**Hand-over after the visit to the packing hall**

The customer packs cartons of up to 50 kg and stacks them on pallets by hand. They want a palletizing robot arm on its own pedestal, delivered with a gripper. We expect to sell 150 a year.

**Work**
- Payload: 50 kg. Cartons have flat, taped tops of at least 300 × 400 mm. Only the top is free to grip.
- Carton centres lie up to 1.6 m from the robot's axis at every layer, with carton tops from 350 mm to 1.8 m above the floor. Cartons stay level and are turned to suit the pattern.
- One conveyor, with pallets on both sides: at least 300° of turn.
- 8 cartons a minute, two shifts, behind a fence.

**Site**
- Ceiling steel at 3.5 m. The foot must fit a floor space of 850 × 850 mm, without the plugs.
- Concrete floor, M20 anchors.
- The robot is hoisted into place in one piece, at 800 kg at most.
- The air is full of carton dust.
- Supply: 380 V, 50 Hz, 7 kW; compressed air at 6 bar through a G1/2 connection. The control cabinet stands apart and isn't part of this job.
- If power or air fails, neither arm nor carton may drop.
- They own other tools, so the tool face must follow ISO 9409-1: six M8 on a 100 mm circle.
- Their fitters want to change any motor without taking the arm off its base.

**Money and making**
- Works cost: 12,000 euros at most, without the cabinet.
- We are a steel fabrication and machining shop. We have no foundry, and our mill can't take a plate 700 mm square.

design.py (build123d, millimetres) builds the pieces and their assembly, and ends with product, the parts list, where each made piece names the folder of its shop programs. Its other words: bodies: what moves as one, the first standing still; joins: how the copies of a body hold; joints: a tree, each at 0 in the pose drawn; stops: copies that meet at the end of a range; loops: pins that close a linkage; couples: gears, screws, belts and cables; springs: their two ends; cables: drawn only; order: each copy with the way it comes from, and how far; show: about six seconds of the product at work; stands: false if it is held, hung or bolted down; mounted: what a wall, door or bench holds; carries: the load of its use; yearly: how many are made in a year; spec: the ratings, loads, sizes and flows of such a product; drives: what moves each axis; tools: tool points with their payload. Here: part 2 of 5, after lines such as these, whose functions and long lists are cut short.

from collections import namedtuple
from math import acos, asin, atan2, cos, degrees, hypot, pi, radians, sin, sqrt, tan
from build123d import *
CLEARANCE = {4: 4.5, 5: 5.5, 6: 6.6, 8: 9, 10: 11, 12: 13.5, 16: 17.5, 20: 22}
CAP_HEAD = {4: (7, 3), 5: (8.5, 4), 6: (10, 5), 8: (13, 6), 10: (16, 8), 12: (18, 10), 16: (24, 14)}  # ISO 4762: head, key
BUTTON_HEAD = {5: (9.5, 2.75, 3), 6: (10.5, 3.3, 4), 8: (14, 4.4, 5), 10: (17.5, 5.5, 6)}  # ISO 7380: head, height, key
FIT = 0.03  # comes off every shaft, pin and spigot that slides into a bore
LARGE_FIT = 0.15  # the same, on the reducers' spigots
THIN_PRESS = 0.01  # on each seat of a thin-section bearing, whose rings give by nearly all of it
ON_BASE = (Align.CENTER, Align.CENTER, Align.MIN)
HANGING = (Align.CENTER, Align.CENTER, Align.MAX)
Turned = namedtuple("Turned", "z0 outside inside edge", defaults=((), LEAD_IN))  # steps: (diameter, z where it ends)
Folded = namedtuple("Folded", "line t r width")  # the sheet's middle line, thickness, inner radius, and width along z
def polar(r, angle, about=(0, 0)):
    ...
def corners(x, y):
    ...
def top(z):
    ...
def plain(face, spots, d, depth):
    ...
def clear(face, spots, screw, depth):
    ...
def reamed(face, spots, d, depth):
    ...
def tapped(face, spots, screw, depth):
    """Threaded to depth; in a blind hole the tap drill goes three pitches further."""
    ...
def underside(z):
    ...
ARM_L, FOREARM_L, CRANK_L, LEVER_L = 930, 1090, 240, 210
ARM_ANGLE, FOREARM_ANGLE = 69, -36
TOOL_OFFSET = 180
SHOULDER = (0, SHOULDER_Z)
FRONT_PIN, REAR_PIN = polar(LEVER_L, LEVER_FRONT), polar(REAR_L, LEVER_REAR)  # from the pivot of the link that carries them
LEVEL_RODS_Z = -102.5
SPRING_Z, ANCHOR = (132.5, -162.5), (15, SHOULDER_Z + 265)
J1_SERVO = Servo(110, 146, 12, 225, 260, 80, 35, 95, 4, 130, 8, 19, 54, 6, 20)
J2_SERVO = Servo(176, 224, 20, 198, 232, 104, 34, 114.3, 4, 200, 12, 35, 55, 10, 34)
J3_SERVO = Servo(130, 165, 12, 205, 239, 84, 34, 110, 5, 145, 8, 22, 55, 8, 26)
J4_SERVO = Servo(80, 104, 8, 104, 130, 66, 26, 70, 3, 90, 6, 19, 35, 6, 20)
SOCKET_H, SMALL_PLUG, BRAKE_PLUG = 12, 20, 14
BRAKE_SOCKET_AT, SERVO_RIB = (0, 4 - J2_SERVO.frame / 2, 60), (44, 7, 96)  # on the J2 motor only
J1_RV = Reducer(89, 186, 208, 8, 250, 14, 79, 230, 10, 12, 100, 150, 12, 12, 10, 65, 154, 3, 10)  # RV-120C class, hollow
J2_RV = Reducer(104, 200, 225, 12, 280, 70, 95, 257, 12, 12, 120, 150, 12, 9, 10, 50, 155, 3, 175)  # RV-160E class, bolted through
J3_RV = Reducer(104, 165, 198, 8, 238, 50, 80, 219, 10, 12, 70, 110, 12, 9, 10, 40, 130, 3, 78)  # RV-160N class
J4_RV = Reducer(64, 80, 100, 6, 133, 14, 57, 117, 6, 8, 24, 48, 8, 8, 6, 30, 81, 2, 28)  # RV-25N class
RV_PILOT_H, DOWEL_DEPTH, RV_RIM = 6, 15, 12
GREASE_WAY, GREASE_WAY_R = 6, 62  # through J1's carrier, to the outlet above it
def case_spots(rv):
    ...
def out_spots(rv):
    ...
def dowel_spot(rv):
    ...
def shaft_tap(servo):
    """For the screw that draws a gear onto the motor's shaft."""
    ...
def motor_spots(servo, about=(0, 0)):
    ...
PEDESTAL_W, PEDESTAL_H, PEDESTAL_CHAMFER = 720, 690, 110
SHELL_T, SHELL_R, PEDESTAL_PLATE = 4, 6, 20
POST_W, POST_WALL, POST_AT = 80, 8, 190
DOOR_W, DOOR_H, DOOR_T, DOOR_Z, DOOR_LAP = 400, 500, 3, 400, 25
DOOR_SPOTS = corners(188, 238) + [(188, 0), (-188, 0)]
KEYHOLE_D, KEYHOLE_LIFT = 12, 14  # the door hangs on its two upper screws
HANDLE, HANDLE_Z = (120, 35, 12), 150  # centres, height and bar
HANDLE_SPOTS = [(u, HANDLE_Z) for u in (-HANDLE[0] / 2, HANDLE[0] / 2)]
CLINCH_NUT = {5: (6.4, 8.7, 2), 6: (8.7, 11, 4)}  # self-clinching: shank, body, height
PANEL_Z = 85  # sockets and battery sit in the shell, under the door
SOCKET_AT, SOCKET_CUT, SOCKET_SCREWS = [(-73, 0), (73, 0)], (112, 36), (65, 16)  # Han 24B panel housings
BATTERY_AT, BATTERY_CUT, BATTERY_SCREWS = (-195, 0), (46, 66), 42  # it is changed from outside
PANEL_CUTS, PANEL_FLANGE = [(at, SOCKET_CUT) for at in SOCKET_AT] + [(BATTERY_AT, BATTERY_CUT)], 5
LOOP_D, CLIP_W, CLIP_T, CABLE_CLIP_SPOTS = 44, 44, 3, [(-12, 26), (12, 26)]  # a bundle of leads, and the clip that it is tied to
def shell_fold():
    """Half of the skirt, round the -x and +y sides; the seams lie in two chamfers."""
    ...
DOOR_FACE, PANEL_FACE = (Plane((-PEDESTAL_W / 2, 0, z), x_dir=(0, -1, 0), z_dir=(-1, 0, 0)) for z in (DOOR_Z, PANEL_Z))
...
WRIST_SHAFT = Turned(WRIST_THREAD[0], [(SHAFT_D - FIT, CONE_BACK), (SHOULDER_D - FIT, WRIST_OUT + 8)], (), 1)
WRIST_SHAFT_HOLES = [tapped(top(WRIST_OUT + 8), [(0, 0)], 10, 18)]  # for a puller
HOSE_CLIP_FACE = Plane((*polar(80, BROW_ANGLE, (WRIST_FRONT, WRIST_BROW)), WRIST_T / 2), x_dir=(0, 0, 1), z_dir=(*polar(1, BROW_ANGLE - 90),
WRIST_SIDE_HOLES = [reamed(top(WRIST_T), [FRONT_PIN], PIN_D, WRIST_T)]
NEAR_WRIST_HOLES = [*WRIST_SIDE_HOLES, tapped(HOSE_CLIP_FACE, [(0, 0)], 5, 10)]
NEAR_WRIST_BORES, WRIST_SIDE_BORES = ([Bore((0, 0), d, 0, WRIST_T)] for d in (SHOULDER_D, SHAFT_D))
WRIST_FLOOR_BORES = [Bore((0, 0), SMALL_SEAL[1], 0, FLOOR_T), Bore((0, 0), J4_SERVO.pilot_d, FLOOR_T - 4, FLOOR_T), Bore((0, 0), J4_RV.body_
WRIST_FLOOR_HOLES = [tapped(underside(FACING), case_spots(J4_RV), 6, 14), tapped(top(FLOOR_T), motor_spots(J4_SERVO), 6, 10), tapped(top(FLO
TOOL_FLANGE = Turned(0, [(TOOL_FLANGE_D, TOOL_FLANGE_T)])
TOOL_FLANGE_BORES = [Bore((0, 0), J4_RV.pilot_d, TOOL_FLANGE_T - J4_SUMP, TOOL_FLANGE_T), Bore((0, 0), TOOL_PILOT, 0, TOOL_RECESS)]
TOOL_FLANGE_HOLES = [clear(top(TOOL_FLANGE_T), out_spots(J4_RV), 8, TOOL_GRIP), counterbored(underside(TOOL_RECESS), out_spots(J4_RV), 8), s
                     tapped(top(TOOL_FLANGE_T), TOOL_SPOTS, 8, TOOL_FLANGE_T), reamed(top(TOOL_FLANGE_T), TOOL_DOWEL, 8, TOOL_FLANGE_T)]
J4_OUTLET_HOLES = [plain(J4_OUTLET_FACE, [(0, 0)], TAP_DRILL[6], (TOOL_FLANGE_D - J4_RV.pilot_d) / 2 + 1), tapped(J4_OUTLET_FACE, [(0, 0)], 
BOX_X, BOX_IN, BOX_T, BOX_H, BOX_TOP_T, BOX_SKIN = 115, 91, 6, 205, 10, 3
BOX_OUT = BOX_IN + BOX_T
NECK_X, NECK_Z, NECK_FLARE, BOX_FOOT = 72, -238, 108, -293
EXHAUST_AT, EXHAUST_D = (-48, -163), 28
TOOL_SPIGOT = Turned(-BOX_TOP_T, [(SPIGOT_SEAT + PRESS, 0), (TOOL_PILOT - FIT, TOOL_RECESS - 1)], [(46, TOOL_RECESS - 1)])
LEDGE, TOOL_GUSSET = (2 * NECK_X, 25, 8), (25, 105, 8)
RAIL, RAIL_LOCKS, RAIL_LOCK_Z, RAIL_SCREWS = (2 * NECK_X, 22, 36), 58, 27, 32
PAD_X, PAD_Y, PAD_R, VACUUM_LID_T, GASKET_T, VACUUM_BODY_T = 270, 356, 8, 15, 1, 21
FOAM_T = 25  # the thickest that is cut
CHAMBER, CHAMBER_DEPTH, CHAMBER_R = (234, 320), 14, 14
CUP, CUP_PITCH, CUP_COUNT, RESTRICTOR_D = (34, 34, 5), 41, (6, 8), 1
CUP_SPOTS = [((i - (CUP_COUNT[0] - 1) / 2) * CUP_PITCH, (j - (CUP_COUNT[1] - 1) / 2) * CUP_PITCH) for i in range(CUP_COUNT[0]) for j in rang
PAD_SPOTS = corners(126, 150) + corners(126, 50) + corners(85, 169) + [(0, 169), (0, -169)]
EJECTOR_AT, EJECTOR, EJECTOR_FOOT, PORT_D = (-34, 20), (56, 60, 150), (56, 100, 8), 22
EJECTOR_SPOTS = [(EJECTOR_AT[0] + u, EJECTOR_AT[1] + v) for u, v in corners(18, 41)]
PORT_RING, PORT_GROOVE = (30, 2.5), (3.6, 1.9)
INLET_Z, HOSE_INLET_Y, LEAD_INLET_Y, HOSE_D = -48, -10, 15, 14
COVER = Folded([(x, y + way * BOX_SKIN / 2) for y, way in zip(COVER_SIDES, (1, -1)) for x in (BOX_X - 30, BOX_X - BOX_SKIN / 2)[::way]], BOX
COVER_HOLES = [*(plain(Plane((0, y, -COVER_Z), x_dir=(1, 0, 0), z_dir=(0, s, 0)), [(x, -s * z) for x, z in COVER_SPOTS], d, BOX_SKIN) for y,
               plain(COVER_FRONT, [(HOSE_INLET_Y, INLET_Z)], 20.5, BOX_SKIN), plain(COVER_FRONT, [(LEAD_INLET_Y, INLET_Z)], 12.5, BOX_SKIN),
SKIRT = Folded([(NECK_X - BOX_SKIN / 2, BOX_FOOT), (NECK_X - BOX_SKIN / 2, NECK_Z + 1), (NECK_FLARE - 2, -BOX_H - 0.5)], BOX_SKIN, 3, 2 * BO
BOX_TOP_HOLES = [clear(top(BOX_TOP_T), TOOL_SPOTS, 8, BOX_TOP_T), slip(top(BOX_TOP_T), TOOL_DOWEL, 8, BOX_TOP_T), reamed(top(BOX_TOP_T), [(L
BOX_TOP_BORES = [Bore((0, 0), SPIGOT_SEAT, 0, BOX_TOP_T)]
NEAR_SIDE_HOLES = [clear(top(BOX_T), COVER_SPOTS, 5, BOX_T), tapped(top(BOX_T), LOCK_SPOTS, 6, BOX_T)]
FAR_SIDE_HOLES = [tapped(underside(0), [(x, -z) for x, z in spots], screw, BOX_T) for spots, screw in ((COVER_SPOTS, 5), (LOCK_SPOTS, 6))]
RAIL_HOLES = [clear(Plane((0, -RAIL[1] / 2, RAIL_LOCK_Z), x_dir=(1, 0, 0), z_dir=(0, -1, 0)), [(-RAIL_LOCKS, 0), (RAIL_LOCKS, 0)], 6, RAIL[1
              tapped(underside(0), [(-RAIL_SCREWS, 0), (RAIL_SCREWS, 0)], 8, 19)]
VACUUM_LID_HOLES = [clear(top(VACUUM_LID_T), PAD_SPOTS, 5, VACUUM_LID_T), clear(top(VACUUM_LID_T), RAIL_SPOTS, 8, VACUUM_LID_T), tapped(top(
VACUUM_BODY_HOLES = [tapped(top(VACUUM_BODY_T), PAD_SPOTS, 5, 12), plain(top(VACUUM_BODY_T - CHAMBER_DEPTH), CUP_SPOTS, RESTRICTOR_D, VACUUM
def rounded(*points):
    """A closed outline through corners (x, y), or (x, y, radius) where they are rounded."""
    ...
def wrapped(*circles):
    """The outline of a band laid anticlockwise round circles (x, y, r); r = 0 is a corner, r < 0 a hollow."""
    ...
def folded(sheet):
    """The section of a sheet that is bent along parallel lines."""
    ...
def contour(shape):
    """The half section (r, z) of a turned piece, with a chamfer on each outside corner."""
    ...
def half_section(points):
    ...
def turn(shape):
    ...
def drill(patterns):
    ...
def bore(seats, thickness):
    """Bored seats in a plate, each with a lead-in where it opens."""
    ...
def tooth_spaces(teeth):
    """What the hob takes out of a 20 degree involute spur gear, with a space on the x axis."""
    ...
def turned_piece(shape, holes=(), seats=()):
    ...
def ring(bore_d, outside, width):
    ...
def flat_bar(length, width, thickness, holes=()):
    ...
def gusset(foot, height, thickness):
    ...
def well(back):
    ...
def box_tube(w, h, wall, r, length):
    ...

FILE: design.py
def make_pedestal_post():
    return box_tube(POST_W, POST_W, POST_WALL, 2 * POST_WALL, PEDESTAL_H - 2 * PEDESTAL_PLATE)


def make_front_shell():
    with BuildPart() as shell:
        extrude(folded(shell_fold()), PEDESTAL_H)
    return shell.part


def make_rear_shell():
    with BuildPart() as shell:
        extrude(folded(shell_fold()), PEDESTAL_H)
        with BuildSketch(DOOR_FACE):
            RectangleRounded(*DOOR_OPENING)
            for (u, v), cut in PANEL_CUTS:
                with Locations((u, PANEL_Z - DOOR_Z + v)):
                    RectangleRounded(*cut, 3)
        extrude(amount=-SHELL_T, mode=Mode.SUBTRACT)
        drill(REAR_SHELL_HOLES)
    return shell.part


def make_service_door():
    with BuildPart() as door:
        with BuildSketch():
            RectangleRounded(DOOR_W, DOOR_H, 10)
            with Locations(*DOOR_SPOTS):
                Circle(CLEARANCE[6] / 2, mode=Mode.SUBTRACT)
            with Locations(*[(u, v - KEYHOLE_LIFT) for u, v in DOOR_SPOTS[:2]]):
                Circle(KEYHOLE_D / 2, mode=Mode.SUBTRACT)
                Rectangle(CLEARANCE[6], KEYHOLE_LIFT, align=(Align.CENTER, Align.MIN), mode=Mode.SUBTRACT)
            with Locations(*HANDLE_SPOTS):
                Circle(CLEARANCE[6] / 2, mode=Mode.SUBTRACT)
        extrude(amount=DOOR_T)
    return door.part


# ================================================================ Base and J1
def make_base_tube():
    return box_tube(BASE_W, BASE_W, BASE_WALL, BASE_R, BASE_TUBE_H)


def make_base_foot():
    with BuildPart() as foot:
        with BuildSketch():
            RectangleRounded(BASE_W - 2 * BASE_WALL, BASE_W - 2 * BASE_WALL, BASE_R - BASE_WALL)
        extrude(amount=FOOT_T)
        extrude(well(-BASE_W / 2), FOOT_T, mode=Mode.SUBTRACT)
        drill(FOOT_HOLES)
    return foot.part


def make_base_flange():
    with BuildPart() as flange:
        with BuildSketch():
            RectangleRounded(BASE_W, BASE_W, BASE_R)
            RectangleRounded(FLANGE_OPENING, FLANGE_OPENING, 15, mode=Mode.SUBTRACT)
            with Locations(J1_MOTOR_AT):  # lets the J1 motor pass
                RectangleRounded(J1_SERVO.frame + 4, J1_SERVO.frame + 4, 6, mode=Mode.SUBTRACT)
        extrude(amount=FLANGE_T)
        drill(FLANGE_HOLES)
    return flange.part


def make_base_lid():
    with BuildPart() as lid:
        with BuildSketch():
            RectangleRounded(LID_W, LID_W, LID_R)
        extrude(amount=LID_T)
        with Locations(J1_MOTOR_AT):
            Hole(PINION_WAY / 2)
        bore(LID_BORES, LID_T)
        drill(LID_HOLES)
    return lid.part


def make_gear_ring():
    with BuildPart() as collar:
        turn(GEAR_RING)
        split(bisect_by=top(RING_H), keep=Keep.BOTTOM)
        with Locations(top(RING_H)):
            Cylinder(J1_RV.body_d / 2, RING_SEAT, align=HANGING, mode=Mode.SUBTRACT)
        drill(RING_HOLES)
    return collar.part


def make_zero_block():
    return flat_bar(*ZERO_BLOCK, ZERO_BLOCK_HOLES)


def make_stop_block():
    """Its wings lean on the gear ring; the dog strikes either flank of its nose."""
    half = [(0, STOP_WING[1]), STOP_WING, (*STOP_ROOT, 3), STOP_TIP]
    with BuildPart() as block:
        with BuildSketch():
            add(rounded(*[(p[0], -p[1], *p[2:]) for p in half], *half[::-1]))
            Circle(RING_D / 2, mode=Mode.SUBTRACT)
        extrude(amount=STOP_H)
    return block.part


def keyway_top(servo):
    """How far a DIN 6885 hub keyway reaches from the axis."""
    return servo.shaft_d / 2 + (2.8 if servo.key == 6 else 3.3)


def make_j1_pinion():
    with BuildPart() as pinion:
        turn(PINION_BLANK)
        extrude(top(PINION_Z1) * tooth_spaces(PINION_TEETH), PINION_Z2 - PINION_Z1, dir=(0, 0, 1), mode=Mode.SUBTRACT)
        Box(keyway_top(J1_SERVO), J1_SERVO.key, PINION_Z2, align=(Align.MIN, Align.CENTER, Align.MIN), mode=Mode.SUBTRACT)
    return pinion.part


def make_j1_wheel():
    with BuildPart() as wheel:
        turn(WHEEL_BLANK)
        extrude(tooth_spaces(WHEEL_TEETH), WHEEL_W, dir=(0, 0, 1), mode=Mode.SUBTRACT)
        drill(WHEEL_HOLES)
    return wheel.part


def make_j1_adapter():
    return turned_piece(J1_ADAPTER, J1_ADAPTER_HOLES)


# ================================================================ Turret
def make_turret_plate():
    with BuildPart() as plate:
        with BuildSketch():
            RectangleRounded(*TURRET_PLATE[:2], 6)
        extrude(amount=TURRET_PLATE[2])
        bore(TURRET_BORES, TURRET_PLATE[2])
        drill(TURRET_HOLES)
    return plate.part


def cheek(behind, seats, holes):
    """Stands on the turret plate, with the shoulder axis at its origin; behind: what its back edge runs round."""
    with BuildPart() as plate:
        extrude(wrapped((-CHEEK_FOOT, -CHEEK_H, 0), (CHEEK_FOOT, -CHEEK_H, 0), (0, 0, CHEEK_R), (*polar(CHEEK_R + 21, 66), -20), (SADDLE_FRONT, SADDLE_H, 0), (SADDLE_REAR, SADDLE_H, 0), *behind), CHEEK_T)
        with Locations(CABLE_HOLE_AT):
            Hole(CABLE_HOLE_D / 2)
        bore(seats, CHEEK_T)
        drill(holes)
    return plate.part


def make_near_cheek():
    return cheek([(*polar(CHEEK_R + 21, 134), -20), (0, 0, CHEEK_R)], NEAR_CHEEK_BORES, NEAR_CHEEK_HOLES)


def make_far_cheek():
    return cheek([(*REAR_PIN, 36), (-CHEEK_R - 60, -30, -60)], FAR_CHEEK_BORES, FAR_CHEEK_HOLES)  # its ear carries the lower rod


def make_cross_plate():
    right = [(CHEEK_IN, 0), (CHEEK_IN, CROSS_H), (CROSS_STEP[0], CROSS_H), (*CROSS_STEP, 4), (CROSS_SLOT, CROSS_STEP[1]), (CROSS_SLOT, CROSS_SILL, 10)]
    with BuildPart() as plate:
        extrude(rounded(*right, *[(-p[0], *p[1:]) for p in right[::-1]]), CROSS_T)
        drill(CROSS_HOLES)
    return plate.part


def make_turret_gusset():
    return gusset(*GUSSET)


def make_stop_dog():
    return flat_bar(*DOG, DOG_HOLES)


def make_buffer_block():
    return flat_bar(*STOP_BLOCK, BUFFER_BLOCK_HOLES)


def make_crank_stop():
    """It leans back from the rear cross plate's sill."""
    (x, y), half, sill = CRANK_STOP_AT, STOP_BUFFER[0] / 2, -CROSS_X - CROSS_T
    with BuildPart() as rib:
        extrude(rounded((sill - 15, -CHEEK_H), (sill, -CHEEK_H), (sill, CROSS_SILL - CHEEK_H), (x + half, y), (x - half, y), (x - half, y - 25)), CRANK_STOP_T)
        drill(CRANK_STOP_HOLES)
    return rib.part


def make_cable_clip():
    """A bundle of leads is tied under its short leg."""
    with BuildPart() as clip:
        extrude(folded(CABLE_CLIP), CLIP_W)
        drill(CLIP_HOLES)
    return clip.part


def make_anchor_foot():
    with BuildPart() as foot:
        with BuildSketch():
            RectangleRounded(*ANCHOR_FOOT[:2], 4)
        extrude(amount=ANCHOR_FOOT[2])
        drill(ANCHOR_FOOT_HOLES)
    return foot.part


def make_anchor_ear():
    r, thickness, foot = ANCHOR_EAR
    with BuildPart() as ear:
        extrude(wrapped((-foot - ANCHOR[0], -ANCHOR_PIN_H, 0), (foot - ANCHOR[0], -ANCHOR_PIN_H, 0), (0, 0, r)), thickness)
        drill(ANCHOR_EAR_HOLES)
    return ear.part


def make_j2_adapter():
    return turned_piece(J2_ADAPTER, J2_ADAPTER_HOLES)


def make_j3_sleeve():
    return turned_piece(J3_SLEEVE, J3_SLEEVE_HOLES)


# ================================================================ Lower arm and crank
def make_arm_tube():
    with BuildPart() as tube:
        with BuildSketch(Plane.YZ):
            RectangleRounded(TUBE_DEPTH, TUBE_W, TUBE_R)
            RectangleRounded(TUBE_DEPTH - 2 * TUBE_WALL, TUBE_W - 2 * TUBE_WALL, TUBE_R - TUBE_WALL, mode=Mode.SUBTRACT)
        extrude(amount=TUBE_TO)
        split(bisect_by=Plane((TUBE_FROM, 0, 0), z_dir=(*polar(1, -TUBE_MITRE), 0)), keep=Keep.TOP)
        drill(TUBE_HOLES)
    return tube.part


def hub_outline(*behind):
    half = TUBE_DEPTH / 2
    throat = sqrt((HUB_R + HUB_BLEND + 0.1) ** 2 - (half + HUB_BLEND) ** 2)
    return wrapped((0, 0, HUB_R), (throat, -half - HUB_BLEND, -HUB_BLEND), (HUB_TONGUE, -half, 0), (HUB_TONGUE, half, 0), (throat, half + HUB_BLEND, -HUB_BLEND), *behind)


def make_hub_plate():
    with BuildPart() as plate:
        extrude(hub_outline((0, 0, HUB_R), HUB_EAR), HUB_T)
        bore(HUB_BORES, HUB_T)
        drill(HUB_HOLES)
    return plate.part


def make_hub_ring():
    with BuildPart() as plate:
        extrude(hub_outline(), HUB_T)
        Hole(HUB_RING_BORE / 2)
    return plate.part


def make_hub_pad():
    """It fills the whole room between tube and hub plate, from the web on."""
    slant = PAD_HALF * tan(radians(TUBE_MITRE))
    with BuildPart() as pad:
        extrude(rounded((TUBE_FROM - slant, -PAD_HALF), (HUB_TONGUE, -PAD_HALF), (HUB_TONGUE, PAD_HALF), (TUBE_FROM + slant, PAD_HALF)), PAD_T)
    return pad.part


def make_hub_web():
    return flat_bar(*WEB)


def make_arm_dog():
    return flat_bar(*STOP_BLOCK)


def rolled(r, t, width, start, arc):
    with BuildPart() as band:
        with BuildSketch(Plane.XZ.rotated((0, 0, start))):
            with Locations((r - t / 2, width / 2)):
                Rectangle(t, width)
        revolve(axis=Axis.Z, revolution_arc=arc)
    return band.part


def make_hub_drum():
    """It closes the hub's front, and leaves its back open for the crank."""
    return rolled(*DRUM)


def fork_plate(seats):
    with BuildPart() as plate:
        extrude(wrapped((FORK_FROM, FORK_R, 0), (FORK_FROM, -FORK_R, 0), (ARM_L, 0, FORK_R)), FORK_T)
        bore(seats, FORK_T)
    return plate.part


def make_near_fork_plate():
    return fork_plate(NEAR_FORK_BORES)


def make_fork_plate():
    return fork_plate(FORK_BORES)


def make_fork_boss():
    return turned_piece(FORK_BOSS)


def make_arm_gable():
    with BuildPart() as gable:
        extrude(folded(GABLE), GABLE.width)
        drill(GABLE_HOLES)
    return gable.part


def make_crank_hub():
    with BuildPart() as hub:
        turn(CRANK_HUB)
        split(bisect_by=FLAT_FACE, keep=Keep.BOTTOM)
        bore(CRANK_HUB_BORES, CRANK_T)
        drill(CRANK_HUB_HOLES)
    return hub.part


def crank_outline(sole):
    x, y, r = CRANK_THROAT  # clears the arm's web when the arms fold to 30 degrees
    seat, half, (root, blend) = CRANK_FLAT + CRANK_FOOT[0], CRANK_FOOT[1], CRANK_ROOT
    return wrapped((sole, -half, 0), (seat, -half, 0), (seat + blend, -root - blend, -blend), (x, y - r, -r), (CRANK_L, 0, CRANK_EYE), (seat + blend, root + blend, -blend), (seat, half, 0), (sole, half, 0))


def make_crank():
    with BuildPart() as crank:
        extrude(crank_outline(CRANK_FLAT), CRANK_T)
        drill(CRANK_HOLES)
    return crank.part


# ================================================================ Forearm, lever and pivots
CREST_CENTRE = (CREST[0], CREST[1] - CREST_R)


def make_forearm_side():
    with BuildPart() as side:
        extrude(wrapped((-CRANK_L, 0, TAIL_R), (FOREARM_L, 0, NOSE_R), (*CREST_CENTRE, CREST_R)), FOREARM_T)
        with Locations((0, 0), (FOREARM_L, 0)):
            Hole(BOSS_D / 2 + 0.1)
        drill(SIDE_HOLES)
    return side.part

def edge_line(a, b):
    """The middle of a skin that lies flush with the sides' edge from circle a to circle b, anticlockwise: a point and a slope."""
    normal = degrees(atan2(b[1] - a[1], b[0] - a[0]) - asin((b[2] - a[2]) / hypot(b[0] - a[0], b[1] - a[1]))) - 90
    return polar(a[2] - FOREARM_T / 2, normal, a), tan(radians(normal + 90))


def on_line(line, x):
    return (x, line[0][1] + line[1] * (x - line[0][0]))


def back_fold():
    long, short = edge_line((FOREARM_L, 0, NOSE_R), (*CREST_CENTRE, CREST_R)), edge_line((*CREST_CENTRE, CREST_R), (-CRANK_L, 0, TAIL_R))
    crest = (on_line(short, 0)[1] - on_line(long, 0)[1]) / (long[1] - short[1])
    return Folded([on_line(long, SKIN_TO), on_line(long, crest), on_line(short, -CRANK_L - 10)], FOREARM_T, CREST_R - FOREARM_T, FOREARM_W - 2 * FOREARM_T)


BELLY_LINE = edge_line((-CRANK_L, 0, TAIL_R), (FOREARM_L, 0, NOSE_R))


def make_forearm_back():
    with BuildPart() as skin:
        extrude(folded(back_fold()), back_fold().width)
    return skin.part


def make_forearm_belly():
    return flat_bar(SKIN_TO - BELLY_FROM, FOREARM_W - 2 * FOREARM_T, FOREARM_T)


def make_pivot_boss():
    return turned_piece(PIVOT_BOSS)


def make_lever_plate():
    with BuildPart() as plate:
        extrude(wrapped((0, 0, LEVER_HUB_R), LEVER_BELLY, (*FRONT_PIN, LEVER_EYE), LEVER_SADDLE, (*REAR_PIN, LEVER_EYE)), LEVER_T)
        Hole(BOSS_D / 2 + 0.1)
        drill(LEVER_HOLES)
    return plate.part


def make_lever_hub():
    return turned_piece(LEVER_HUB)


def make_elbow_shaft():
    return turned_piece(ELBOW_SHAFT, ELBOW_SHAFT_HOLES)


def make_wrist_shaft():
    return turned_piece(WRIST_SHAFT, WRIST_SHAFT_HOLES)


def collared(length, stock=0):
    """A spacer between two bearings, with stock on each end; its collar keeps it on the axis until the shaft comes."""
    return Turned(-stock, [(48, 4), (HUB_BORE - 1, length - 4), (48, length + stock)], [(SHAFT_D + 0.5, length + stock)], 1)


SEAL_SLEEVE = Turned(0, [(PIVOT_SEAL[0], SEAL_SLEEVE_L)], [(SHAFT_D, SEAL_SLEEVE_L)])
CONE_SPACER = collared(2 * CONE_Z, CONE_STOCK)  # matched, it sets the preload
LEVER_SLEEVE = collared(LEVER_W - 2 * LEVER_BEARING[2])


def make_seal_sleeve():
    return turned_piece(SEAL_SLEEVE)


def make_cone_spacer():
    with BuildPart() as spacer:
        turn(CONE_SPACER)
        split(bisect_by=top(0), keep=Keep.TOP)
        split(bisect_by=top(2 * CONE_Z), keep=Keep.BOTTOM)
    return spacer.part


def make_lever_sleeve():
    return turned_piece(LEVER_SLEEVE)


# ================================================================ Rods and their pins
def make_rod_eye():
    half = ROD_BOX[0] / 2
    throat = sqrt((EYE_R + 15.1) ** 2 - (half + 15) ** 2)
    with BuildPart() as eye:
        extrude(wrapped((0, 0, EYE_R), (throat, -half - 15, -15), (EYE_TANG, -half, 0), (EYE_TANG, half, 0), (throat, half + 15, -15)), ROD_BOX[1])
        bore(EYE_BORES, ROD_BOX[1])
    return eye.part


def make_short_rod_tube():
    return box_tube(*ROD_BOX, ROD_R, ARM_L - 2 * EYE_TANG)


def make_drive_rod_tube():
    return box_tube(*DRIVE_BOX, DRIVE_R, ARM_L - 2 * (EYE_TANG + ROD_CAP_T))


def make_rod_cap():
    """Joins the drive rod's tube to the narrower tang of an eye."""
    with BuildPart() as cap:
        with BuildSketch():
            RectangleRounded(*DRIVE_BOX[:2], DRIVE_R)
        extrude(amount=ROD_CAP_T)
    return cap.part


def make_long_rod_tube():
    return box_tube(*ROD_BOX, ROD_R, FOREARM_L - 2 * EYE_TANG)


def pin_shape(grip):
    """The shank stops short of the stack, so that the keeper clamps it."""
    return Turned(FORK_PLAY + 0.5 - grip, [(PIN_D - FIT, 0), PIN_HEAD], (), 1)


def pin_holes(grip):
    return [tapped(underside(pin_shape(grip).z0), [(0, 0)], PIN_SCREW, 18)]


def spacer_shape(length):
    return Turned(0, [(31, length)], [(PIN_D + 0.2, length)], 0.3)


def boss_shape(length):
    """Welded inside a fork, and then reamed in line."""
    return Turned(0, [(36, length)], [(PIN_D - 1, length)], 1)


def boss_holes(length):
    return [reamed(top(length), [(0, 0)], PIN_D, length)]


CRANK_GRIP = ROD_HALF + J3_FACE + CRANK_T
TURRET_GRIP = CHEEK_OUT + LEVEL_RODS_Z + ROD_HALF
WRIST_GRIP = WRIST_OUT - LEVEL_RODS_Z + ROD_HALF
FORK_HALF = ROD_HALF + FORK_PLAY / 2
CRANK_GAP, TAIL_GAP, LEVER_GAP = J3_FACE - ROD_HALF, FOREARM_W / 2 - FOREARM_T - FORK_HALF, LEVER_W / 2 - LEVER_T - FORK_HALF
TURRET_GAP, WRIST_GAP = CHEEK_IN + LEVEL_RODS_Z - ROD_HALF, -LEVEL_RODS_Z - ROD_HALF - WRIST_OUT
KEEPER = Turned(0, [(PIN_HEAD[0], KEEPER_T)], [(CLEARANCE[PIN_SCREW], KEEPER_T)])


def make_crank_pin():
    return turned_piece(pin_shape(CRANK_GRIP), pin_holes(CRANK_GRIP))


def make_tail_pin():
    return turned_piece(pin_shape(FOREARM_W), pin_holes(FOREARM_W))


def make_lever_pin():
    return turned_piece(pin_shape(LEVER_W), pin_holes(LEVER_W))


def make_turret_pin():
    return turned_piece(pin_shape(TURRET_GRIP), pin_holes(TURRET_GRIP))


def make_wrist_pin():
    return turned_piece(pin_shape(WRIST_GRIP), pin_holes(WRIST_GRIP))


def make_crank_spacer():
    return turned_piece(spacer_shape(CRANK_GAP))


def make_tail_spacer():
    return turned_piece(boss_shape(TAIL_GAP), boss_holes(TAIL_GAP))


def make_lever_spacer():
    return turned_piece(boss_shape(LEVER_GAP), boss_holes(LEVER_GAP))


def make_turret_spacer():
    return turned_piece(spacer_shape(TURRET_GAP))


def make_wrist_spacer():
    return turned_piece(spacer_shape(WRIST_GAP))


def make_wrist_strut():
    return turned_piece(spacer_shape(TUBE_W - FORK_PLAY))


def make_pin_keeper():
    return turned_piece(KEEPER)


def make_spring_plug():
    return turned_piece(SPRING_PLUG, SPRING_PLUG_HOLES)


def make_guide_rod():
    return turned_piece(Turned(-GUIDE_THREAD, [(GUIDE_D, GUIDE_L)]))


def make_guide_tube():
    return turned_piece(Turned(0, [(GUIDE_TUBE[0], GUIDE_L)], [(GUIDE_TUBE[0] - 2 * GUIDE_TUBE[1], GUIDE_L)], 0), GUIDE_TUBE_HOLES)


# ================================================================ Wrist
def wrist_side(seats, holes):
    with BuildPart() as side:
        extrude(wrapped((0, 0, NOSE_R), (FLOOR_X0, FLOOR_TOP - FLOOR_T, 0), (FLOOR_X0, FLOOR_TOP, 0), (WRIST_FRONT, FLOOR_TOP, 0), (WRIST_FRONT, WRIST_BROW, 0), (*FRONT_PIN, WRIST_TOP_R)), WRIST_T)
        bore(seats, WRIST_T)
        drill(holes)
    return side.part


def make_near_wrist_side():
    return wrist_side(NEAR_WRIST_BORES, NEAR_WRIST_HOLES)


def make_wrist_side():
    return wrist_side(WRIST_SIDE_BORES, WRIST_SIDE_HOLES)


def make_wrist_floor():
    with BuildPart() as floor:
        with BuildSketch():
            Circle(FLOOR_R)
            Rectangle(2 * FLOOR_R, 2 * WRIST_OUT, mode=Mode.INTERSECT)
            Rectangle(TOOL_OFFSET - FLOOR_X0, 2 * WRIST_OUT, align=(Align.MAX, Align.CENTER))
        extrude(amount=FLOOR_T)
        bore(WRIST_FLOOR_BORES, FLOOR_T)
        drill(WRIST_FLOOR_HOLES)
    return floor.part


def make_wrist_front():
    return rolled(*WRIST_BAND)


def make_wrist_lug():
    with BuildPart() as lug:
        with BuildSketch():
            SlotCenterPoint((LUG_X / 2, 0), (LUG_X, 0), 2 * LUG_R)
            Circle(FLOOR_R, mode=Mode.SUBTRACT)
        extrude(amount=LUG_T)
        drill(LUG_HOLES)
    return lug.part


def make_tool_flange():
    return turned_piece(TOOL_FLANGE, TOOL_FLANGE_HOLES + J4_OUTLET_HOLES, TOOL_FLANGE_BORES)


# ================================================================ Gripper
def make_tool_spigot():
    return turned_piece(TOOL_SPIGOT)


def make_housing_top():
    with BuildPart() as plate:
        Box(2 * BOX_X, 2 * BOX_IN, BOX_TOP_T, align=ON_BASE)
        bore(BOX_TOP_BORES, BOX_TOP_T)
        drill(BOX_TOP_HOLES)
    return plate.part


def housing_side(holes, exhaust):
    right = [(NECK_X, BOX_FOOT), (NECK_X, NECK_Z, 3), (NECK_FLARE, -BOX_H), (BOX_X, -BOX_H), (BOX_X, 0)]
    with BuildPart() as side:
        extrude(rounded(*right, *[(-p[0], *p[1:]) for p in right[::-1]]), BOX_T)
        if exhaust:
            with Locations(EXHAUST_AT):
                Hole(EXHAUST_D / 2 + 1)
        drill(holes)
    return side.part


def make_housing_near_side():
    return housing_side(NEAR_SIDE_HOLES, exhaust=True)


def make_housing_far_side():
    return housing_side(FAR_SIDE_HOLES, exhaust=False)


def make_housing_back():
    return flat_bar(2 * BOX_IN, BOX_H - BOX_TOP_T, BOX_SKIN)


def make_housing_skirt():
    with BuildPart() as skirt:
        extrude(folded(SKIRT), SKIRT.width)
    return skirt.part


def make_housing_ledge():
    return flat_bar(*LEDGE)


def make_housing_gusset():
    return gusset(*TOOL_GUSSET)


def make_housing_cover():
    with BuildPart() as cover:
        extrude(folded(COVER), COVER.width)
        drill(COVER_HOLES)
    return cover.part


def make_pad_rail():
    with BuildPart() as rail:
        Box(*RAIL, align=ON_BASE)
        drill(RAIL_HOLES)
    return rail.part


def make_vacuum_lid():
    with BuildPart() as lid:
        with BuildSketch():
            RectangleRounded(PAD_X, PAD_Y, PAD_R)
            with Locations(EJECTOR_AT):
                Circle(PORT_D / 2, mode=Mode.SUBTRACT)
        extrude(amount=VACUUM_LID_T)
        with BuildSketch(top(VACUUM_LID_T)):  # O-ring groove
            with Locations(EJECTOR_AT):
                Circle(PORT_RING[0] / 2 + PORT_GROOVE[0])
                Circle(PORT_RING[0] / 2, mode=Mode.SUBTRACT)
        extrude(amount=-PORT_GROOVE[1], mode=Mode.SUBTRACT)
        drill(VACUUM_LID_HOLES)
    return lid.part


def make_vacuum_gasket():
    with BuildPart() as gasket:
        with BuildSketch():
            RectangleRounded(PAD_X, PAD_Y, PAD_R)
            RectangleRounded(*CHAMBER, CHAMBER_R, mode=Mode.SUBTRACT)
            with Locations(*PAD_SPOTS):
                Circle(CLEARANCE[5] / 2, mode=Mode.SUBTRACT)
        extrude(amount=GASKET_T)
    return gasket.part


def make_vacuum_body():
    with BuildPart() as body:
        with BuildSketch():
            RectangleRounded(PAD_X, PAD_Y, PAD_R)
        extrude(amount=VACUUM_BODY_T)
        with BuildSketch(top(VACUUM_BODY_T)):
            RectangleRounded(*CHAMBER, CHAMBER_R)
        extrude(amount=-CHAMBER_DEPTH, mode=Mode.SUBTRACT)
        drill(VACUUM_BODY_HOLES)
    return body.part


def make_foam_pad():
    with BuildPart() as foam:
        with BuildSketch():
            RectangleRounded(PAD_X, PAD_Y, PAD_R)
            with Locations(*CUP_SPOTS):
                RectangleRounded(*CUP, mode=Mode.SUBTRACT)
        extrude(amount=FOAM_T)
    return foam.part


# ================================================================ Bought parts
def key_socket(across, face, depth):
    with BuildSketch(top(face)) as socket:
        RegularPolygon(across / 2, 6, major_radius=False)
    extrude(socket.sketch, -depth, mode=Mode.SUBTRACT)


def cap_screw(d, length):
    head, key = CAP_HEAD[d]
    with BuildPart() as screw:
        revolve(half_section([(0, -length), (d / 2 - 0.6, -length), (d / 2, 0.6 - length), (d / 2, 0), (head / 2, 0), (head / 2, 0.9 * d), (head / 2 - 0.09 * d, d), (0, d)]), Axis.Z)
        key_socket(key, d, 0.55 * d)
    return screw.part


def button_screw(d, length):
    head, height, key = BUTTON_HEAD[d]
    with BuildPart() as screw:
        revolve(half_section([(0, -length), (d / 2 - 0.6, -length), (d / 2, 0.6 - length), (d / 2, 0), (head / 2, 0), (head / 2, 0.15 * height), (0.38 * head, 0.62 * height), (0.22 * head, height), (0, height)]), Axis.Z)
        key_socket(key, height, 0.6 * height)
    return screw.part


def set_screw(d, length):
    with BuildPart() as screw:
        Cylinder(d / 2, length, align=HANGING)
        key_socket(d / 2, 0, 0.5 * d)
    return screw.part


def hex_nut(d, across, height):
    with BuildPart() as nut:
        with BuildSketch():
            RegularPolygon(across / 2, 6, major_radius=False)
            Circle(d / 2, mode=Mode.SUBTRACT)
        extrude(amount=height)
    return nut.part


def nylon_insert_nut(d, across, height, collar):
    with BuildPart() as nut:
        add(hex_nut(d, across, height))
        turn(Turned(height, [(across - 1.5, height + collar)], [(d, height + collar)], 1))
    return nut.part


def clinch_nut(d):
    shank, body, height = CLINCH_NUT[d]
    return turned_piece(Turned(-0.9, [(shank, 0), (body, height)], [(d, height)], 0))


def lock_nut():
    with BuildPart() as nut:
        turn(Turned(0, [(LOCK_NUT[0], LOCK_NUT[1])], [(SHAFT_D, LOCK_NUT[1])]))
        with PolarLocations(LOCK_NUT[0] / 2, 4):
            Box(5, 6, LOCK_NUT[1], align=ON_BASE, mode=Mode.SUBTRACT)
    return nut.part


def dowel(d, length):
    return turned_piece(Turned(0, [(d, length)], (), 1))


def o_ring(bore_d, cord):
    with BuildPart() as seal:
        Torus((bore_d + cord) / 2, cord / 2)
    return seal.part


def revolved(points):
    with BuildPart() as piece:
        revolve(half_section(points), Axis.Z)
    return piece.part


def lip_seal(bore_d, outside, width):
    a, b = bore_d / 2, outside / 2
    return revolved([(a, 0), (b, 0), (b, width), (b - 1.5, width), (b - 1.5, 2), (a + 2, 2), (a + 2, width - 1), (a, width - 1)])


def bearing_ring(sizes, outer):
    bore_d, outside, width = sizes
    middle = (bore_d + outside) / 2
    return ring(middle - 3.8, outside, width) if outer else ring(bore_d, middle - 4, width)


def taper_ring(outer):
    """32008: the cup's back lies on z = 0, the cone's back on the bearing's full width."""
    a, b, width = TAPER_BEARING[0] / 2, TAPER_BEARING[1] / 2, TAPER_BEARING[2]
    if outer:
        return revolved([(28.05, 0), (b, 0), (b, TAPER_CUP), (32.05, TAPER_CUP)])
    return revolved([(a, 0), (28, 0), (32, TAPER_CUP), (27, width), (a, width)])


def ball_ring(bore_d, sphere, width):
    with BuildPart() as ball:
        Sphere(sphere / 2)
        Box(sphere, sphere, width, mode=Mode.INTERSECT)
        Hole(bore_d / 2)
    return ball.part


def spherical_race():
    with BuildPart() as race:
        Cylinder(ROD_BEARING[1] / 2, ROD_BEARING[3])
        Sphere(ROD_BEARING[4] / 2 + 0.05, mode=Mode.SUBTRACT)
    return race.part


def balance_spring():
    turns, crest, bore_r, grip = SPRING_COILS + 2 * SPRING_DEAD, SPRING_D / 2, SPRING_D / 2 - SPRING_WIRE, PLUG_TO - COILS_FROM
    pitch, valley = SPRING_L / turns, crest - 0.4 * SPRING_WIRE
    with BuildPart() as spring:
        with BuildSketch(Plane.XZ):
            with BuildLine():
                for k in range(turns):
                    ThreePointArc((valley, k * pitch), (crest, (k + 0.5) * pitch), (valley, (k + 1) * pitch))
                Polyline((valley, SPRING_L), (PLUG_D / 2, SPRING_L), (PLUG_D / 2, SPRING_L - grip), (bore_r, SPRING_L - grip), (bore_r, grip), (PLUG_D / 2, grip), (PLUG_D / 2, 0), (valley, 0))
            make_face()
        revolve(axis=Axis.Z)
    return spring.part


def rod_end():
    """Its shank runs along x."""
    bore_d, ball, _, eye, width, neck, length = ROD_END
    with BuildPart() as housing:
        add(turned_piece(Turned(ball / 2, [(bore_d - 1.5, neck), (bore_d, length)])), rotation=(0, 90, 0))
        Cylinder(eye / 2, width)
        Sphere(ball / 2 + 0.05, mode=Mode.SUBTRACT)
    return housing.part


# ---------------------------------------------------------------- AC servos: the shaft points to -z, the sockets to -y
def servo_journal(servo):
    return 5 * round(servo.shaft_d / 5 + 1)


def servo_stack(servo):
    """Where the stator begins and ends, and where the brake begins."""
    return servo.flange + 12, round(0.64 * servo.body), round(0.64 * servo.body) + 20


def power_socket_at(servo):
    return (0, -servo.frame / 2, servo.body - 28)


def encoder_socket_at(servo):
    return (0, -servo.cap_d / 2, servo.body + servo.cap / 2)


def socket(at, plug):
    with Locations(Plane(at, x_dir=(1, 0, 0), z_dir=(0, -1, 0))):
        Cylinder(plug / 2 - 3, SOCKET_H, align=ON_BASE)
        Cylinder(plug / 2 - 3, 3, align=HANGING)


def servo_housing(servo):
    half, flat = servo.frame / 2, servo.pcd / 2 - CAP_HEAD[servo.screw][0] / 2 - 2
    start, end, brake = servo_stack(servo)
    race, room = servo_journal(servo) + 22, round(0.82 * servo.frame)
    with BuildPart() as housing:
        with BuildSketch():
            Rectangle(servo.frame, servo.frame)
            Circle(servo.corner_d / 2, mode=Mode.INTERSECT)
            with Locations(*motor_spots(servo)):
                Circle(CLEARANCE[servo.screw] / 2, mode=Mode.SUBTRACT)
        extrude(amount=servo.flange)
        for z0, z1, inset in ((servo.flange, brake, 4), (brake, servo.body, 0)):  # stator pack, brake housing
            with BuildSketch(top(z0)) as section:
                Rectangle(servo.frame - 2 * inset, servo.frame - 2 * inset)
                Rectangle(2 * (flat - inset), 2 * (flat - inset), rotation=45, mode=Mode.INTERSECT)
                fillet(section.vertices(), 0.16 * servo.frame)
            extrude(amount=z1 - z0)
        revolve(half_section([(half + 12, servo.body - 20), (half + 12, servo.body), (half - 8, servo.body)]), Axis.Z, mode=Mode.SUBTRACT)
        Cylinder((servo.pilot_d - FIT) / 2, servo.pilot_h, align=HANGING)
        socket(power_socket_at(servo), servo.plug)
        if servo is J2_SERVO:
            socket(BRAKE_SOCKET_AT, BRAKE_PLUG)
            with BuildSketch(top(brake - SERVO_RIB[2])), Locations((0, half - 4)):  # the rib along its back
                RectangleRounded(SERVO_RIB[0], 2 * SERVO_RIB[1], 4)
            extrude(amount=SERVO_RIB[2])
        revolve(half_section(contour(Turned(-servo.pilot_h, [(servo_journal(servo) + 1, 2), (race, start - 2), (room, end + 4), (race, brake - 2), (room, servo.body - 4), (14, servo.body)], (), 0))), Axis.Z, mode=Mode.SUBTRACT)
    return housing.part


def servo_stator(servo):
    start, end, _ = servo_stack(servo)
    return turned_piece(Turned(start, [(round(0.82 * servo.frame), end)], [(round(0.5 * servo.frame) + 1, end)], 4))


def servo_rotor(servo):
    start, end, brake = servo_stack(servo)
    journal = servo_journal(servo)
    with BuildPart() as rotor:
        turn(Turned(-servo.shaft_l, [(servo.shaft_d, -PINION_Z0 if servo is J1_SERVO else -servo.pilot_h), (journal, start + 4), (round(0.5 * servo.frame), end - 4), (journal, servo.body - 6), (12, servo.length - 10)]))
        with Locations((0, 0, 2 - servo.shaft_l)):  # DIN 6885 key
            Box(keyway_top(servo) - 0.3, servo.key, servo.shaft_l - 14, align=(Align.MIN, Align.CENTER, Align.MIN))
        drill([shaft_tap(servo)])
    return rotor.part


def servo_bearings(servo):
    """Both of the rotor's ball bearings."""
    start, end, brake = servo_stack(servo)
    return [2, end + 6]


def servo_bearing(servo):
    return ring(servo_journal(servo) + 0.04, servo_journal(servo) + 22, 12)


def servo_brake(servo):
    return turned_piece(Turned(servo_stack(servo)[2] - 2, [(round(0.82 * servo.frame), servo.body - 8)], [(servo_journal(servo) + 0.2, servo.body - 8)], 2))


def servo_encoder(servo):
    with BuildPart() as cap:
        turn(Turned(servo.body, [(servo.cap_d, servo.length)], [(12.2, servo.length - 8), (0, servo.length)], 2))
        fillet(cap.edges().filter_by(GeomType.CIRCLE).group_by(Axis.Z)[-2][0], 3)
        socket(encoder_socket_at(servo), SMALL_PLUG)
    return cap.part


def plug_length(d):
    return 2 * d if d > SMALL_PLUG else d + 14


def cable_plug(d):
    """Keyed round plug; its ring screws onto the socket, and the cable leaves along z."""
    return turned_piece(Turned(2, [(d, 20), (d - 6, plug_length(d) - 8), (d - 9, plug_length(d))], [(d - 6, SOCKET_H), (0, plug_length(d))], 1))


def brake_plug():
    length = plug_length(BRAKE_PLUG)
    return turned_piece(Turned(2, [(BRAKE_PLUG - 3, 16), (8, length)], [(BRAKE_PLUG - 6, SOCKET_H), (0, length)]))


# ---------------------------------------------------------------- RV reducers
def rv_races(rv):
    """The main bearings' section, and where each of them and the output seal begins."""
    section = (rv.body_d - rv.carrier_d) / 2 - 3
    return section, (rv.body_z + 7, rv.length - 10 - section), rv.body_z


def rv_groove(rv):
    """The O-ring's bore, and its middle on the rear spigot."""
    return rv.body_d - 1.5 * rv.cord, rv.flange_z1 + rv.cord + 1


def rv_case(rv):
    section, (front, rear), _ = rv_races(rv)
    groove_d, groove_z = rv_groove(rv)
    body, width, seat = rv.body_d - (FIT if rv is J4_RV else LARGE_FIT), 0.68 * rv.cord, rv.carrier_d + section
    with BuildPart() as case:
        turn(Turned(rv.body_z, [(body, rv.flange_z0), (rv.flange_d, rv.flange_z1), (body, groove_z - width), (groove_d, groove_z + width), (body, rv.length)],
                    [(seat, front + section), (rv.carrier_d - section + 1, rear), (seat, rear + section), (rv.carrier_d + 1, rv.length)]))
        drill([clear(top(rv.flange_z1), case_spots(rv), rv.case_screw, rv.flange_z1 - rv.flange_z0)])
        if rv in (J1_RV, J4_RV):  # flutes between the screws
            flute = 0.8 * rv.case_pcd / rv.case_count
            with Locations((0, 0, rv.flange_z0)), PolarLocations(rv.case_pcd / 2 + flute, rv.case_count):
                Cylinder(flute, rv.flange_z1 - rv.flange_z0 - RV_RIM, align=ON_BASE, mode=Mode.SUBTRACT)
    return case.part


def rv_main_bearing(rv):
    section = rv_races(rv)[0]
    return ring(rv.carrier_d - section + 0.04, rv.carrier_d + section, section)


def rv_output_seal(rv):
    """Its lip is drawn as it is moulded, smaller than the carrier."""
    section = rv_races(rv)[0]
    return ring(rv.carrier_d - 0.2 * section, rv.carrier_d + section, 6)


def rv_input_steps(rv):
    """Where the input gear's teeth and its sleeve begin."""
    return round(0.35 * rv.length), rv.motor_z - {J2_RV: J2_SERVO, J3_RV: J3_SERVO, J4_RV: J4_SERVO}[rv].shaft_l - 8


def rv_face_ring(rv):
    """The middle of the O-ring that lies in the output face: round J1's grease way, J2's screws, and the others' pilots."""
    return (0, -GREASE_WAY_R if rv is J1_RV else 0, 0.375 * rv.cord)


def rv_carrier(rv):
    """The output, with its cranks and cycloid discs."""
    section, (front, rear), _ = rv_races(rv)
    outside = [(rv.pilot_d - FIT, 0), (rv.carrier_d, front - 0.1), (rv.carrier_d - section, rear + section + 0.1), (rv.carrier_d, rv.length)]
    if rv is J1_RV:  # with the centre tube that shields the harness
        end = J1_FACE_Z - LID_Z - 1
        shape = Turned(-RV_PILOT_H, outside + [(CENTRE_TUBE[1], end)], [(CENTRE_TUBE[0], end)], 1)
    else:
        sleeve = rv_input_steps(rv)[1]
        shape = Turned(-RV_PILOT_H, outside, [(0.55 * rv.input_d + 1, sleeve - 1), (rv.input_d + 1, rv.length)])
    with BuildPart() as carrier:
        turn(shape)
        if rv is J2_RV:
            drill([clear(top(rv.length), out_spots(rv), 12, rv.length), plain(top(rv.length), out_spots(rv), 19, 12)])
        else:
            drill([tapped(underside(0), out_spots(rv), rv.out_screw, 2 * rv.out_screw + 1)])
        if rv is J1_RV:
            revolve(half_section([(CENTRE_TUBE[1] / 2, 40), (rv.input_d / 2 + 0.1, 40), (rv.input_d / 2 + 0.1, rv.length), (CENTRE_TUBE[1] / 2, rv.length)]), Axis.Z, mode=Mode.SUBTRACT)
            drill([plain(top(rv.length), [rv_face_ring(rv)[:2]], GREASE_WAY, rv.length)])
        with BuildSketch(), Locations(rv_face_ring(rv)[:2]):
            Circle(rv.ring_d / 2 + 1.36 * rv.cord)
            Circle(rv.ring_d / 2, mode=Mode.SUBTRACT)
        extrude(amount=2 * rv_face_ring(rv)[2], mode=Mode.SUBTRACT)
        drill([reamed(underside(0), dowel_spot(rv), rv.dowel, DOWEL_DEPTH)])
    return carrier.part


def rv_input_gear(rv, servo):
    """Keyed to the motor's shaft, and drawn onto its end by a screw."""
    teeth, sleeve = rv_input_steps(rv)
    end = rv.motor_z - servo.pilot_h - 1
    with BuildPart() as gear:
        turn(Turned(teeth, [(0.55 * rv.input_d, sleeve), (rv.input_d, end)], [(CLEARANCE[shaft_tap(servo).tap], rv.motor_z - servo.shaft_l), (servo.shaft_d, end)]))
        with Locations((0, 0, end)):
            Box(keyway_top(servo), servo.key, end - rv.motor_z + servo.shaft_l, align=(Align.MIN, Align.CENTER, Align.MAX), mode=Mode.SUBTRACT)
    return gear.part


WHEEL_SEAT = J1_FACE_Z - LID_Z - WHEEL_Z - WHEEL_W  # in the J1 reducer's frame


def rv_centre_gear():
    shoulder = J1_FACE_Z - LID_Z - LID_T
    end = shoulder + SLEEVE_BEARING[2]
    with BuildPart() as gear:
        turn(Turned(40.2, [(J1_RV.input_d, WHEEL_SEAT - 10), (100, WHEEL_SEAT), (WHEEL_BORE - FIT, shoulder), (SLEEVE_BEARING[0] + THIN_PRESS, end)], [(54, end)]))
        drill([tapped(top(WHEEL_SEAT), WHEEL_SPOTS, 6, 10)])
    return gear.part


# ---------------------------------------------------------------- Fittings, electrics and pneumatics
def buffer(d, height):
    return turned_piece(Turned(-14, [(8, 0), (d, height)], (), 3))

def tail_pad():
    face = top(TAIL_PAD[2])
    return flat_bar(*TAIL_PAD, [clear(face, TAIL_PAD_SPOTS, 6, TAIL_PAD[2]), plain(face, TAIL_PAD_SPOTS, 14, TAIL_PAD[2] - TAIL_PAD_GRIP)])


HANDLE_HOLES = tapped(underside(0), [(u, 0) for u, _ in HANDLE_SPOTS], 6, 12)


def door_handle():
    half, height, d = HANDLE[0] / 2, HANDLE[1], HANDLE[2]
    with BuildPart() as handle:
        with BuildLine() as bow:
            FilletPolyline((-half, 0, 0), (-half, 0, height), (half, 0, height), (half, 0, 0), radius=d)
        with BuildSketch(), Locations((-half, 0)):
            Circle(d / 2)
        sweep(path=bow.wire())
        drill([HANDLE_HOLES])
    return handle.part


def eye_bolt():
    """DIN 580 M16."""
    with BuildPart() as bolt:
        turn(Turned(-27, [(16, 0), (35, 13)]))
        with Locations((0, 0, 32)):
            Torus(24.5, 7, rotation=(90, 0, 50))
    return bolt.part


SOCKET_BACK, BATTERY_BOX = 18, (42, 62, 34)


def panel_socket():
    with BuildPart() as housing:
        Box(140, 43, PANEL_FLANGE, align=ON_BASE)
        Box(118, 43, 28, align=ON_BASE)
        Box(SOCKET_CUT[0] - 4, SOCKET_CUT[1] - 2, SOCKET_BACK, align=HANGING)
        with Locations((0, 0, 28)):
            Box(110, 35, 14, align=HANGING, mode=Mode.SUBTRACT)
        drill([clear(top(PANEL_FLANGE), corners(*SOCKET_SCREWS), 4, PANEL_FLANGE)])
    return housing.part


def bulkhead(thread, across, outside, bore_d, inside=18):
    with BuildPart() as fitting:
        with BuildSketch():
            RegularPolygon(across / 2, 6, major_radius=False)
        extrude(amount=6)
        Cylinder(across / 2 - 2, outside, align=ON_BASE)
        Cylinder(thread / 2, inside, align=HANGING)
        Hole(bore_d / 2)
    return fitting.part


TOOL_SOCKET, TOOL_PLUG_L = (12, 15, 4, 9), 30  # M12: thread, across flats, flange, and its length behind the cover


def tool_socket():
    d, across, flange, inside = TOOL_SOCKET
    with BuildPart() as socket_body:
        with BuildSketch():
            RegularPolygon(across / 2, 6, major_radius=False)
        extrude(amount=flange)
        turn(Turned(-inside, [(d, flange + SOCKET_H)]))
    return socket_body.part


def tool_plug():
    d, across = TOOL_SOCKET[:2]
    return turned_piece(Turned(2, [(across, 18), (d, TOOL_PLUG_L)], [(d, SOCKET_H), (0, TOOL_PLUG_L)]))


def battery_box():
    with BuildPart() as box:
        Box(BATTERY_CUT[0] + 10, 2 * BATTERY_SCREWS + 14, PANEL_FLANGE, align=ON_BASE)
        Box(*BATTERY_BOX, align=HANGING)
        drill([clear(top(PANEL_FLANGE), [(0, -BATTERY_SCREWS), (0, BATTERY_SCREWS)], 4, PANEL_FLANGE)])
    return box.part


def ring_terminal():
    with BuildPart() as terminal:
        with BuildSketch():
            SlotCenterPoint((8, 0), (16, 0), 12)
            Circle(3.2, mode=Mode.SUBTRACT)
        extrude(amount=1)
        with Locations((10, 0, 0)):
            Box(12, 6, 6, align=(Align.MIN, Align.CENTER, Align.MIN))
    return terminal.part


def lead_bush():
    bore_d, shank, rim = LEAD_BUSH
    return turned_piece(Turned(-8, [(shank, 0), (rim, 1.5)], [(bore_d, 1.5)], 0.3))


def zone_switch():
    with BuildPart() as switch:
        Box(*SWITCH, align=ON_BASE)
        spots = [(0, y - SWITCH_AT[1]) for _, y in SWITCH_SPOTS]
        drill([clear(top(SWITCH[2]), spots, 4, SWITCH[2]), plain(top(SWITCH[2]), spots, 8, 5)])
    return switch.part


EXHAUST_FACE = Plane((EXHAUST_AT[0] - EJECTOR_AT[0], -EJECTOR[1] / 2, EXHAUST_AT[1] - BOX_FOOT), x_dir=(1, 0, 0), z_dir=(0, -1, 0))
GAUGE_FACE = Plane((EJECTOR[0] / 2, 0, 100), x_dir=(0, 1, 0), z_dir=(1, 0, 0))
VALVE, VALVE_SPOTS, VALVE_COIL = (30, 52, 36), [(0, 20), (0, -20)], (22, 13, 30)
BLOW_OFF_AT, SWITCH_BODY = (-11, 11), 36  # the blow-off passes the non-return valve, and opens into the port below it
VALVE_SOCKET = Plane((VALVE_COIL[0] / 2, 7, VALVE[2] + 20), z_dir=(1, 0, 0))
SILENCER_L = EJECTOR_AT[1] - EJECTOR[1] / 2 + BOX_OUT + 1


def ejector():
    with BuildPart() as block:
        Box(*EJECTOR_FOOT, align=ON_BASE)
        Box(*EJECTOR, align=ON_BASE)
        Cylinder(PORT_D / 2, EXHAUST_FACE.origin.Z + 8, align=ON_BASE, mode=Mode.SUBTRACT)
        Hole(2.5)
        with Locations((*BLOW_OFF_AT, 10)):
            Cylinder(2, EJECTOR[2], align=ON_BASE, mode=Mode.SUBTRACT)
            Box(2 * PORT_D / 3, 5, 4, rotation=(0, 0, -45), align=ON_BASE, mode=Mode.SUBTRACT)
        drill([clear(top(EJECTOR_FOOT[2]), [(x - EJECTOR_AT[0], y - EJECTOR_AT[1]) for x, y in EJECTOR_SPOTS], 5, EJECTOR_FOOT[2]), plain(top(EJECTOR[2]), VALVE_SPOTS, 4, 12),
               plain(EXHAUST_FACE, [(0, 0)], 20, 12), plain(EXHAUST_FACE, [(0, 0)], 16, 30), plain(GAUGE_FACE, [(0, 0)], 10, 15)])
    return block.part


def solenoid_valve():
    with BuildPart() as valve:
        Box(*VALVE, align=ON_BASE)
        with Locations((0, 0, VALVE[2])), GridLocations(0, VALVE_COIL[1] + 1, 1, 2):  # suction and blow-off
            Box(*VALVE_COIL, align=ON_BASE)
        with Locations(VALVE_SOCKET):
            Cylinder(BRAKE_PLUG / 2 - 3, SOCKET_H, align=ON_BASE)
        with Locations((0, 0), BLOW_OFF_AT):
            Cylinder(2.5, 20, align=ON_BASE, mode=Mode.SUBTRACT)
        drill([clear(top(VALVE[2]), VALVE_SPOTS, 4, VALVE[2]), plain(Plane((VALVE[0] / 2, 0, 18), z_dir=(1, 0, 0)), [(0, 0)], HOSE_D, 18)])
    return valve.part


def silencer():
    return turned_piece(Turned(-10, [(20, 0), (EXHAUST_D, SILENCER_L)], [(14, SILENCER_L)], 1))


def vacuum_switch():
    return turned_piece(Turned(-8, [(10, 0), (20, SWITCH_BODY), (BRAKE_PLUG - 6, SWITCH_BODY + SOCKET_H)], (), 1))


def bundle(grown):
    """The section of a rod with the leads that lie on its front or lower edge."""
    with BuildSketch() as section:
        with Locations((-BUNDLE_H / 2, 0)):
            RectangleRounded(ROD_BOX[0] + BUNDLE_H + 2 * grown, ROD_BOX[1] + 2 * grown, ROD_R + grown)
    return section.sketch


def rod_wrap():
    """A cloth sleeve round the upper rod and its leads: flat where it passes the lever, and drawn in at each tie."""
    start, flat, full = WRAP_CUFF
    with BuildPart() as wrap:
        for inset, mode in ((0, Mode.ADD), (WRAP_T, Mode.SUBTRACT)):
            waist, belly = WRAP_WAIST / 2 - inset, WRAP_D / 2 - inset
            cuff = Pos(WRAP_SAG, 0) * bundle(WRAP_T - inset)
            extrude(top(start) * cuff, flat - start, mode=mode)
            with BuildSketch(top(full), mode=Mode.PRIVATE) as round_end:
                Circle(belly)
            loft([top(flat) * cuff, round_end.sketch], ruled=True, mode=mode)
            ties = [p for z in WRAP_TIES for p in ((belly, z - 28), (waist, z - 6), (waist, z + 6), (belly, z + 28))][:-1]
            revolve(half_section([(0, full), (belly, full), *ties, (0, ties[-1][1])]), Axis.Z, mode=mode)
        extrude(top(HEM_AT) * Pos(WRAP_SAG, 0) * (bundle(TIE_T + 0.8) - bundle(0)), TIE_W + 8)  # the hem, in which a tie lies
        extrude(top(HEM_AT + 4) * Pos(WRAP_SAG, 0) * bundle(TIE_T), TIE_W, mode=Mode.SUBTRACT)
    return wrap.part


def rod_tie():
    with BuildPart() as tie:
        extrude(bundle(TIE_T) - bundle(0), TIE_W)
    return tie.part


def sleeve_along(points, d, slit=False):
    with BuildPart() as sleeve:
        with BuildLine() as path:
            FilletPolyline(*points, radius=45)
        with BuildSketch(Plane(points[0], z_dir=Vector(points[1]) - Vector(points[0]))):
            Circle(d / 2)
            Circle(d / 2 - WRAP_T, mode=Mode.SUBTRACT)
        sweep(path=path.wire())
        if slit:  # where the rod leaves it
            Box(2 * FOREARM_L, ROD_BOX[0] + 0.4, ROD_BOX[1] + 0.4, mode=Mode.SUBTRACT)
    return sleeve.part


def p_clip(loop, d, width, tab, screw):
    """Its tab lies on z = 0 and runs from the screw toward -x; loop: the plane through the middle of its band."""
    with BuildPart() as clip:
        with Locations((1.4 * screw, 0)):
            Box(tab + 1.4 * screw, width, CLAMP_T, align=(Align.MAX, Align.CENTER, Align.MIN))
        with Locations(loop):
            Cylinder(d / 2 + 1.5, width)
            Cylinder(d / 2, 3 * width, mode=Mode.SUBTRACT)
        drill([clear(top(CLAMP_T), [(0, 0)], screw, CLAMP_T)])
    return clip.part


def hose_clip():
    start, onward = (HOSE_CLIP_FACE.to_local_coords(Vector(x, z, -y - TUBE_W / 2)) for x, y, z in SHROUD_PATH[:2])
    way = (onward - start).normalized()
    return p_clip(Plane(start + 3 * way, z_dir=way), SHROUD_D, 12, -start.X, 5)


def flat_clip(d, width, offset, screw):
    return p_clip(Plane((-offset, 0, d / 2 + 1.5), z_dir=(0, 1, 0)), d, width, offset, screw)


def loop_tie():
    """Round a bundle and its clip's leg."""
    with BuildPart() as tie:
        with BuildSketch():
            for grown, mode in ((TIE_T, Mode.ADD), (0, Mode.SUBTRACT)):
                add(rounded(*[(x, y, r + grown) for s in (1, -1) for x, y, r in ((s * (LOOP_D / 2 + grown), -LOOP_D - grown, LOOP_D / 2 - 0.5), (s * (LOOP_D / 2 + grown), CLIP_T + grown, 0.05))[::s]]), mode=mode)
        extrude(amount=TIE_W)
    return tie.part


# ================================================================ Places
def side(point, angle=0, near=0):
    """A frame in the arm's plane."""
    return Location(Plane((point[0], -near, point[1]), x_dir=(cos(radians(angle)), 0, sin(radians(angle))), z_dir=(0, -1, 0)))


def lift(z):
    return Pos(0, 0, z)


def over(frame, holes):
    """A place on the face, at each of its holes."""
    return [frame * Location(holes.face) * Pos(*spot) for spot in holes.spots]


def at_spots(frame, spots, z=0, turned=Location()):
    return [frame * Pos(x, y, z) * turned for x, y in spots]


def at_socket(frame, at):
    return frame * Location(Plane(at, x_dir=(1, 0, 0), z_dir=(0, -1, 0)))


def plus(a, b):
    return (a[0] + b[0], a[1] + b[1])


FLIP, HALF_TURN = Rot(180, 0, 0), Rot(0, 0, 180)
LENGTHWISE = Location(Plane.YZ)  # z along a link, x across it
DOOR, PANEL = Location(DOOR_FACE), Location(PANEL_FACE)
PEDESTAL_TOP, LID = lift(PEDESTAL_H - PEDESTAL_PLATE), lift(LID_Z)
J1, J1_MOTOR = lift(J1_FACE_Z) * FLIP, LID * Pos(*J1_MOTOR_AT) * FLIP
TURRET, ARM, CRANK = side(SHOULDER), side(SHOULDER, ARM_ANGLE), side(SHOULDER, FOREARM_ANGLE + 180)
J2, J2_OUT = TURRET * lift(J2_FACE), ARM * lift(J2_FACE)
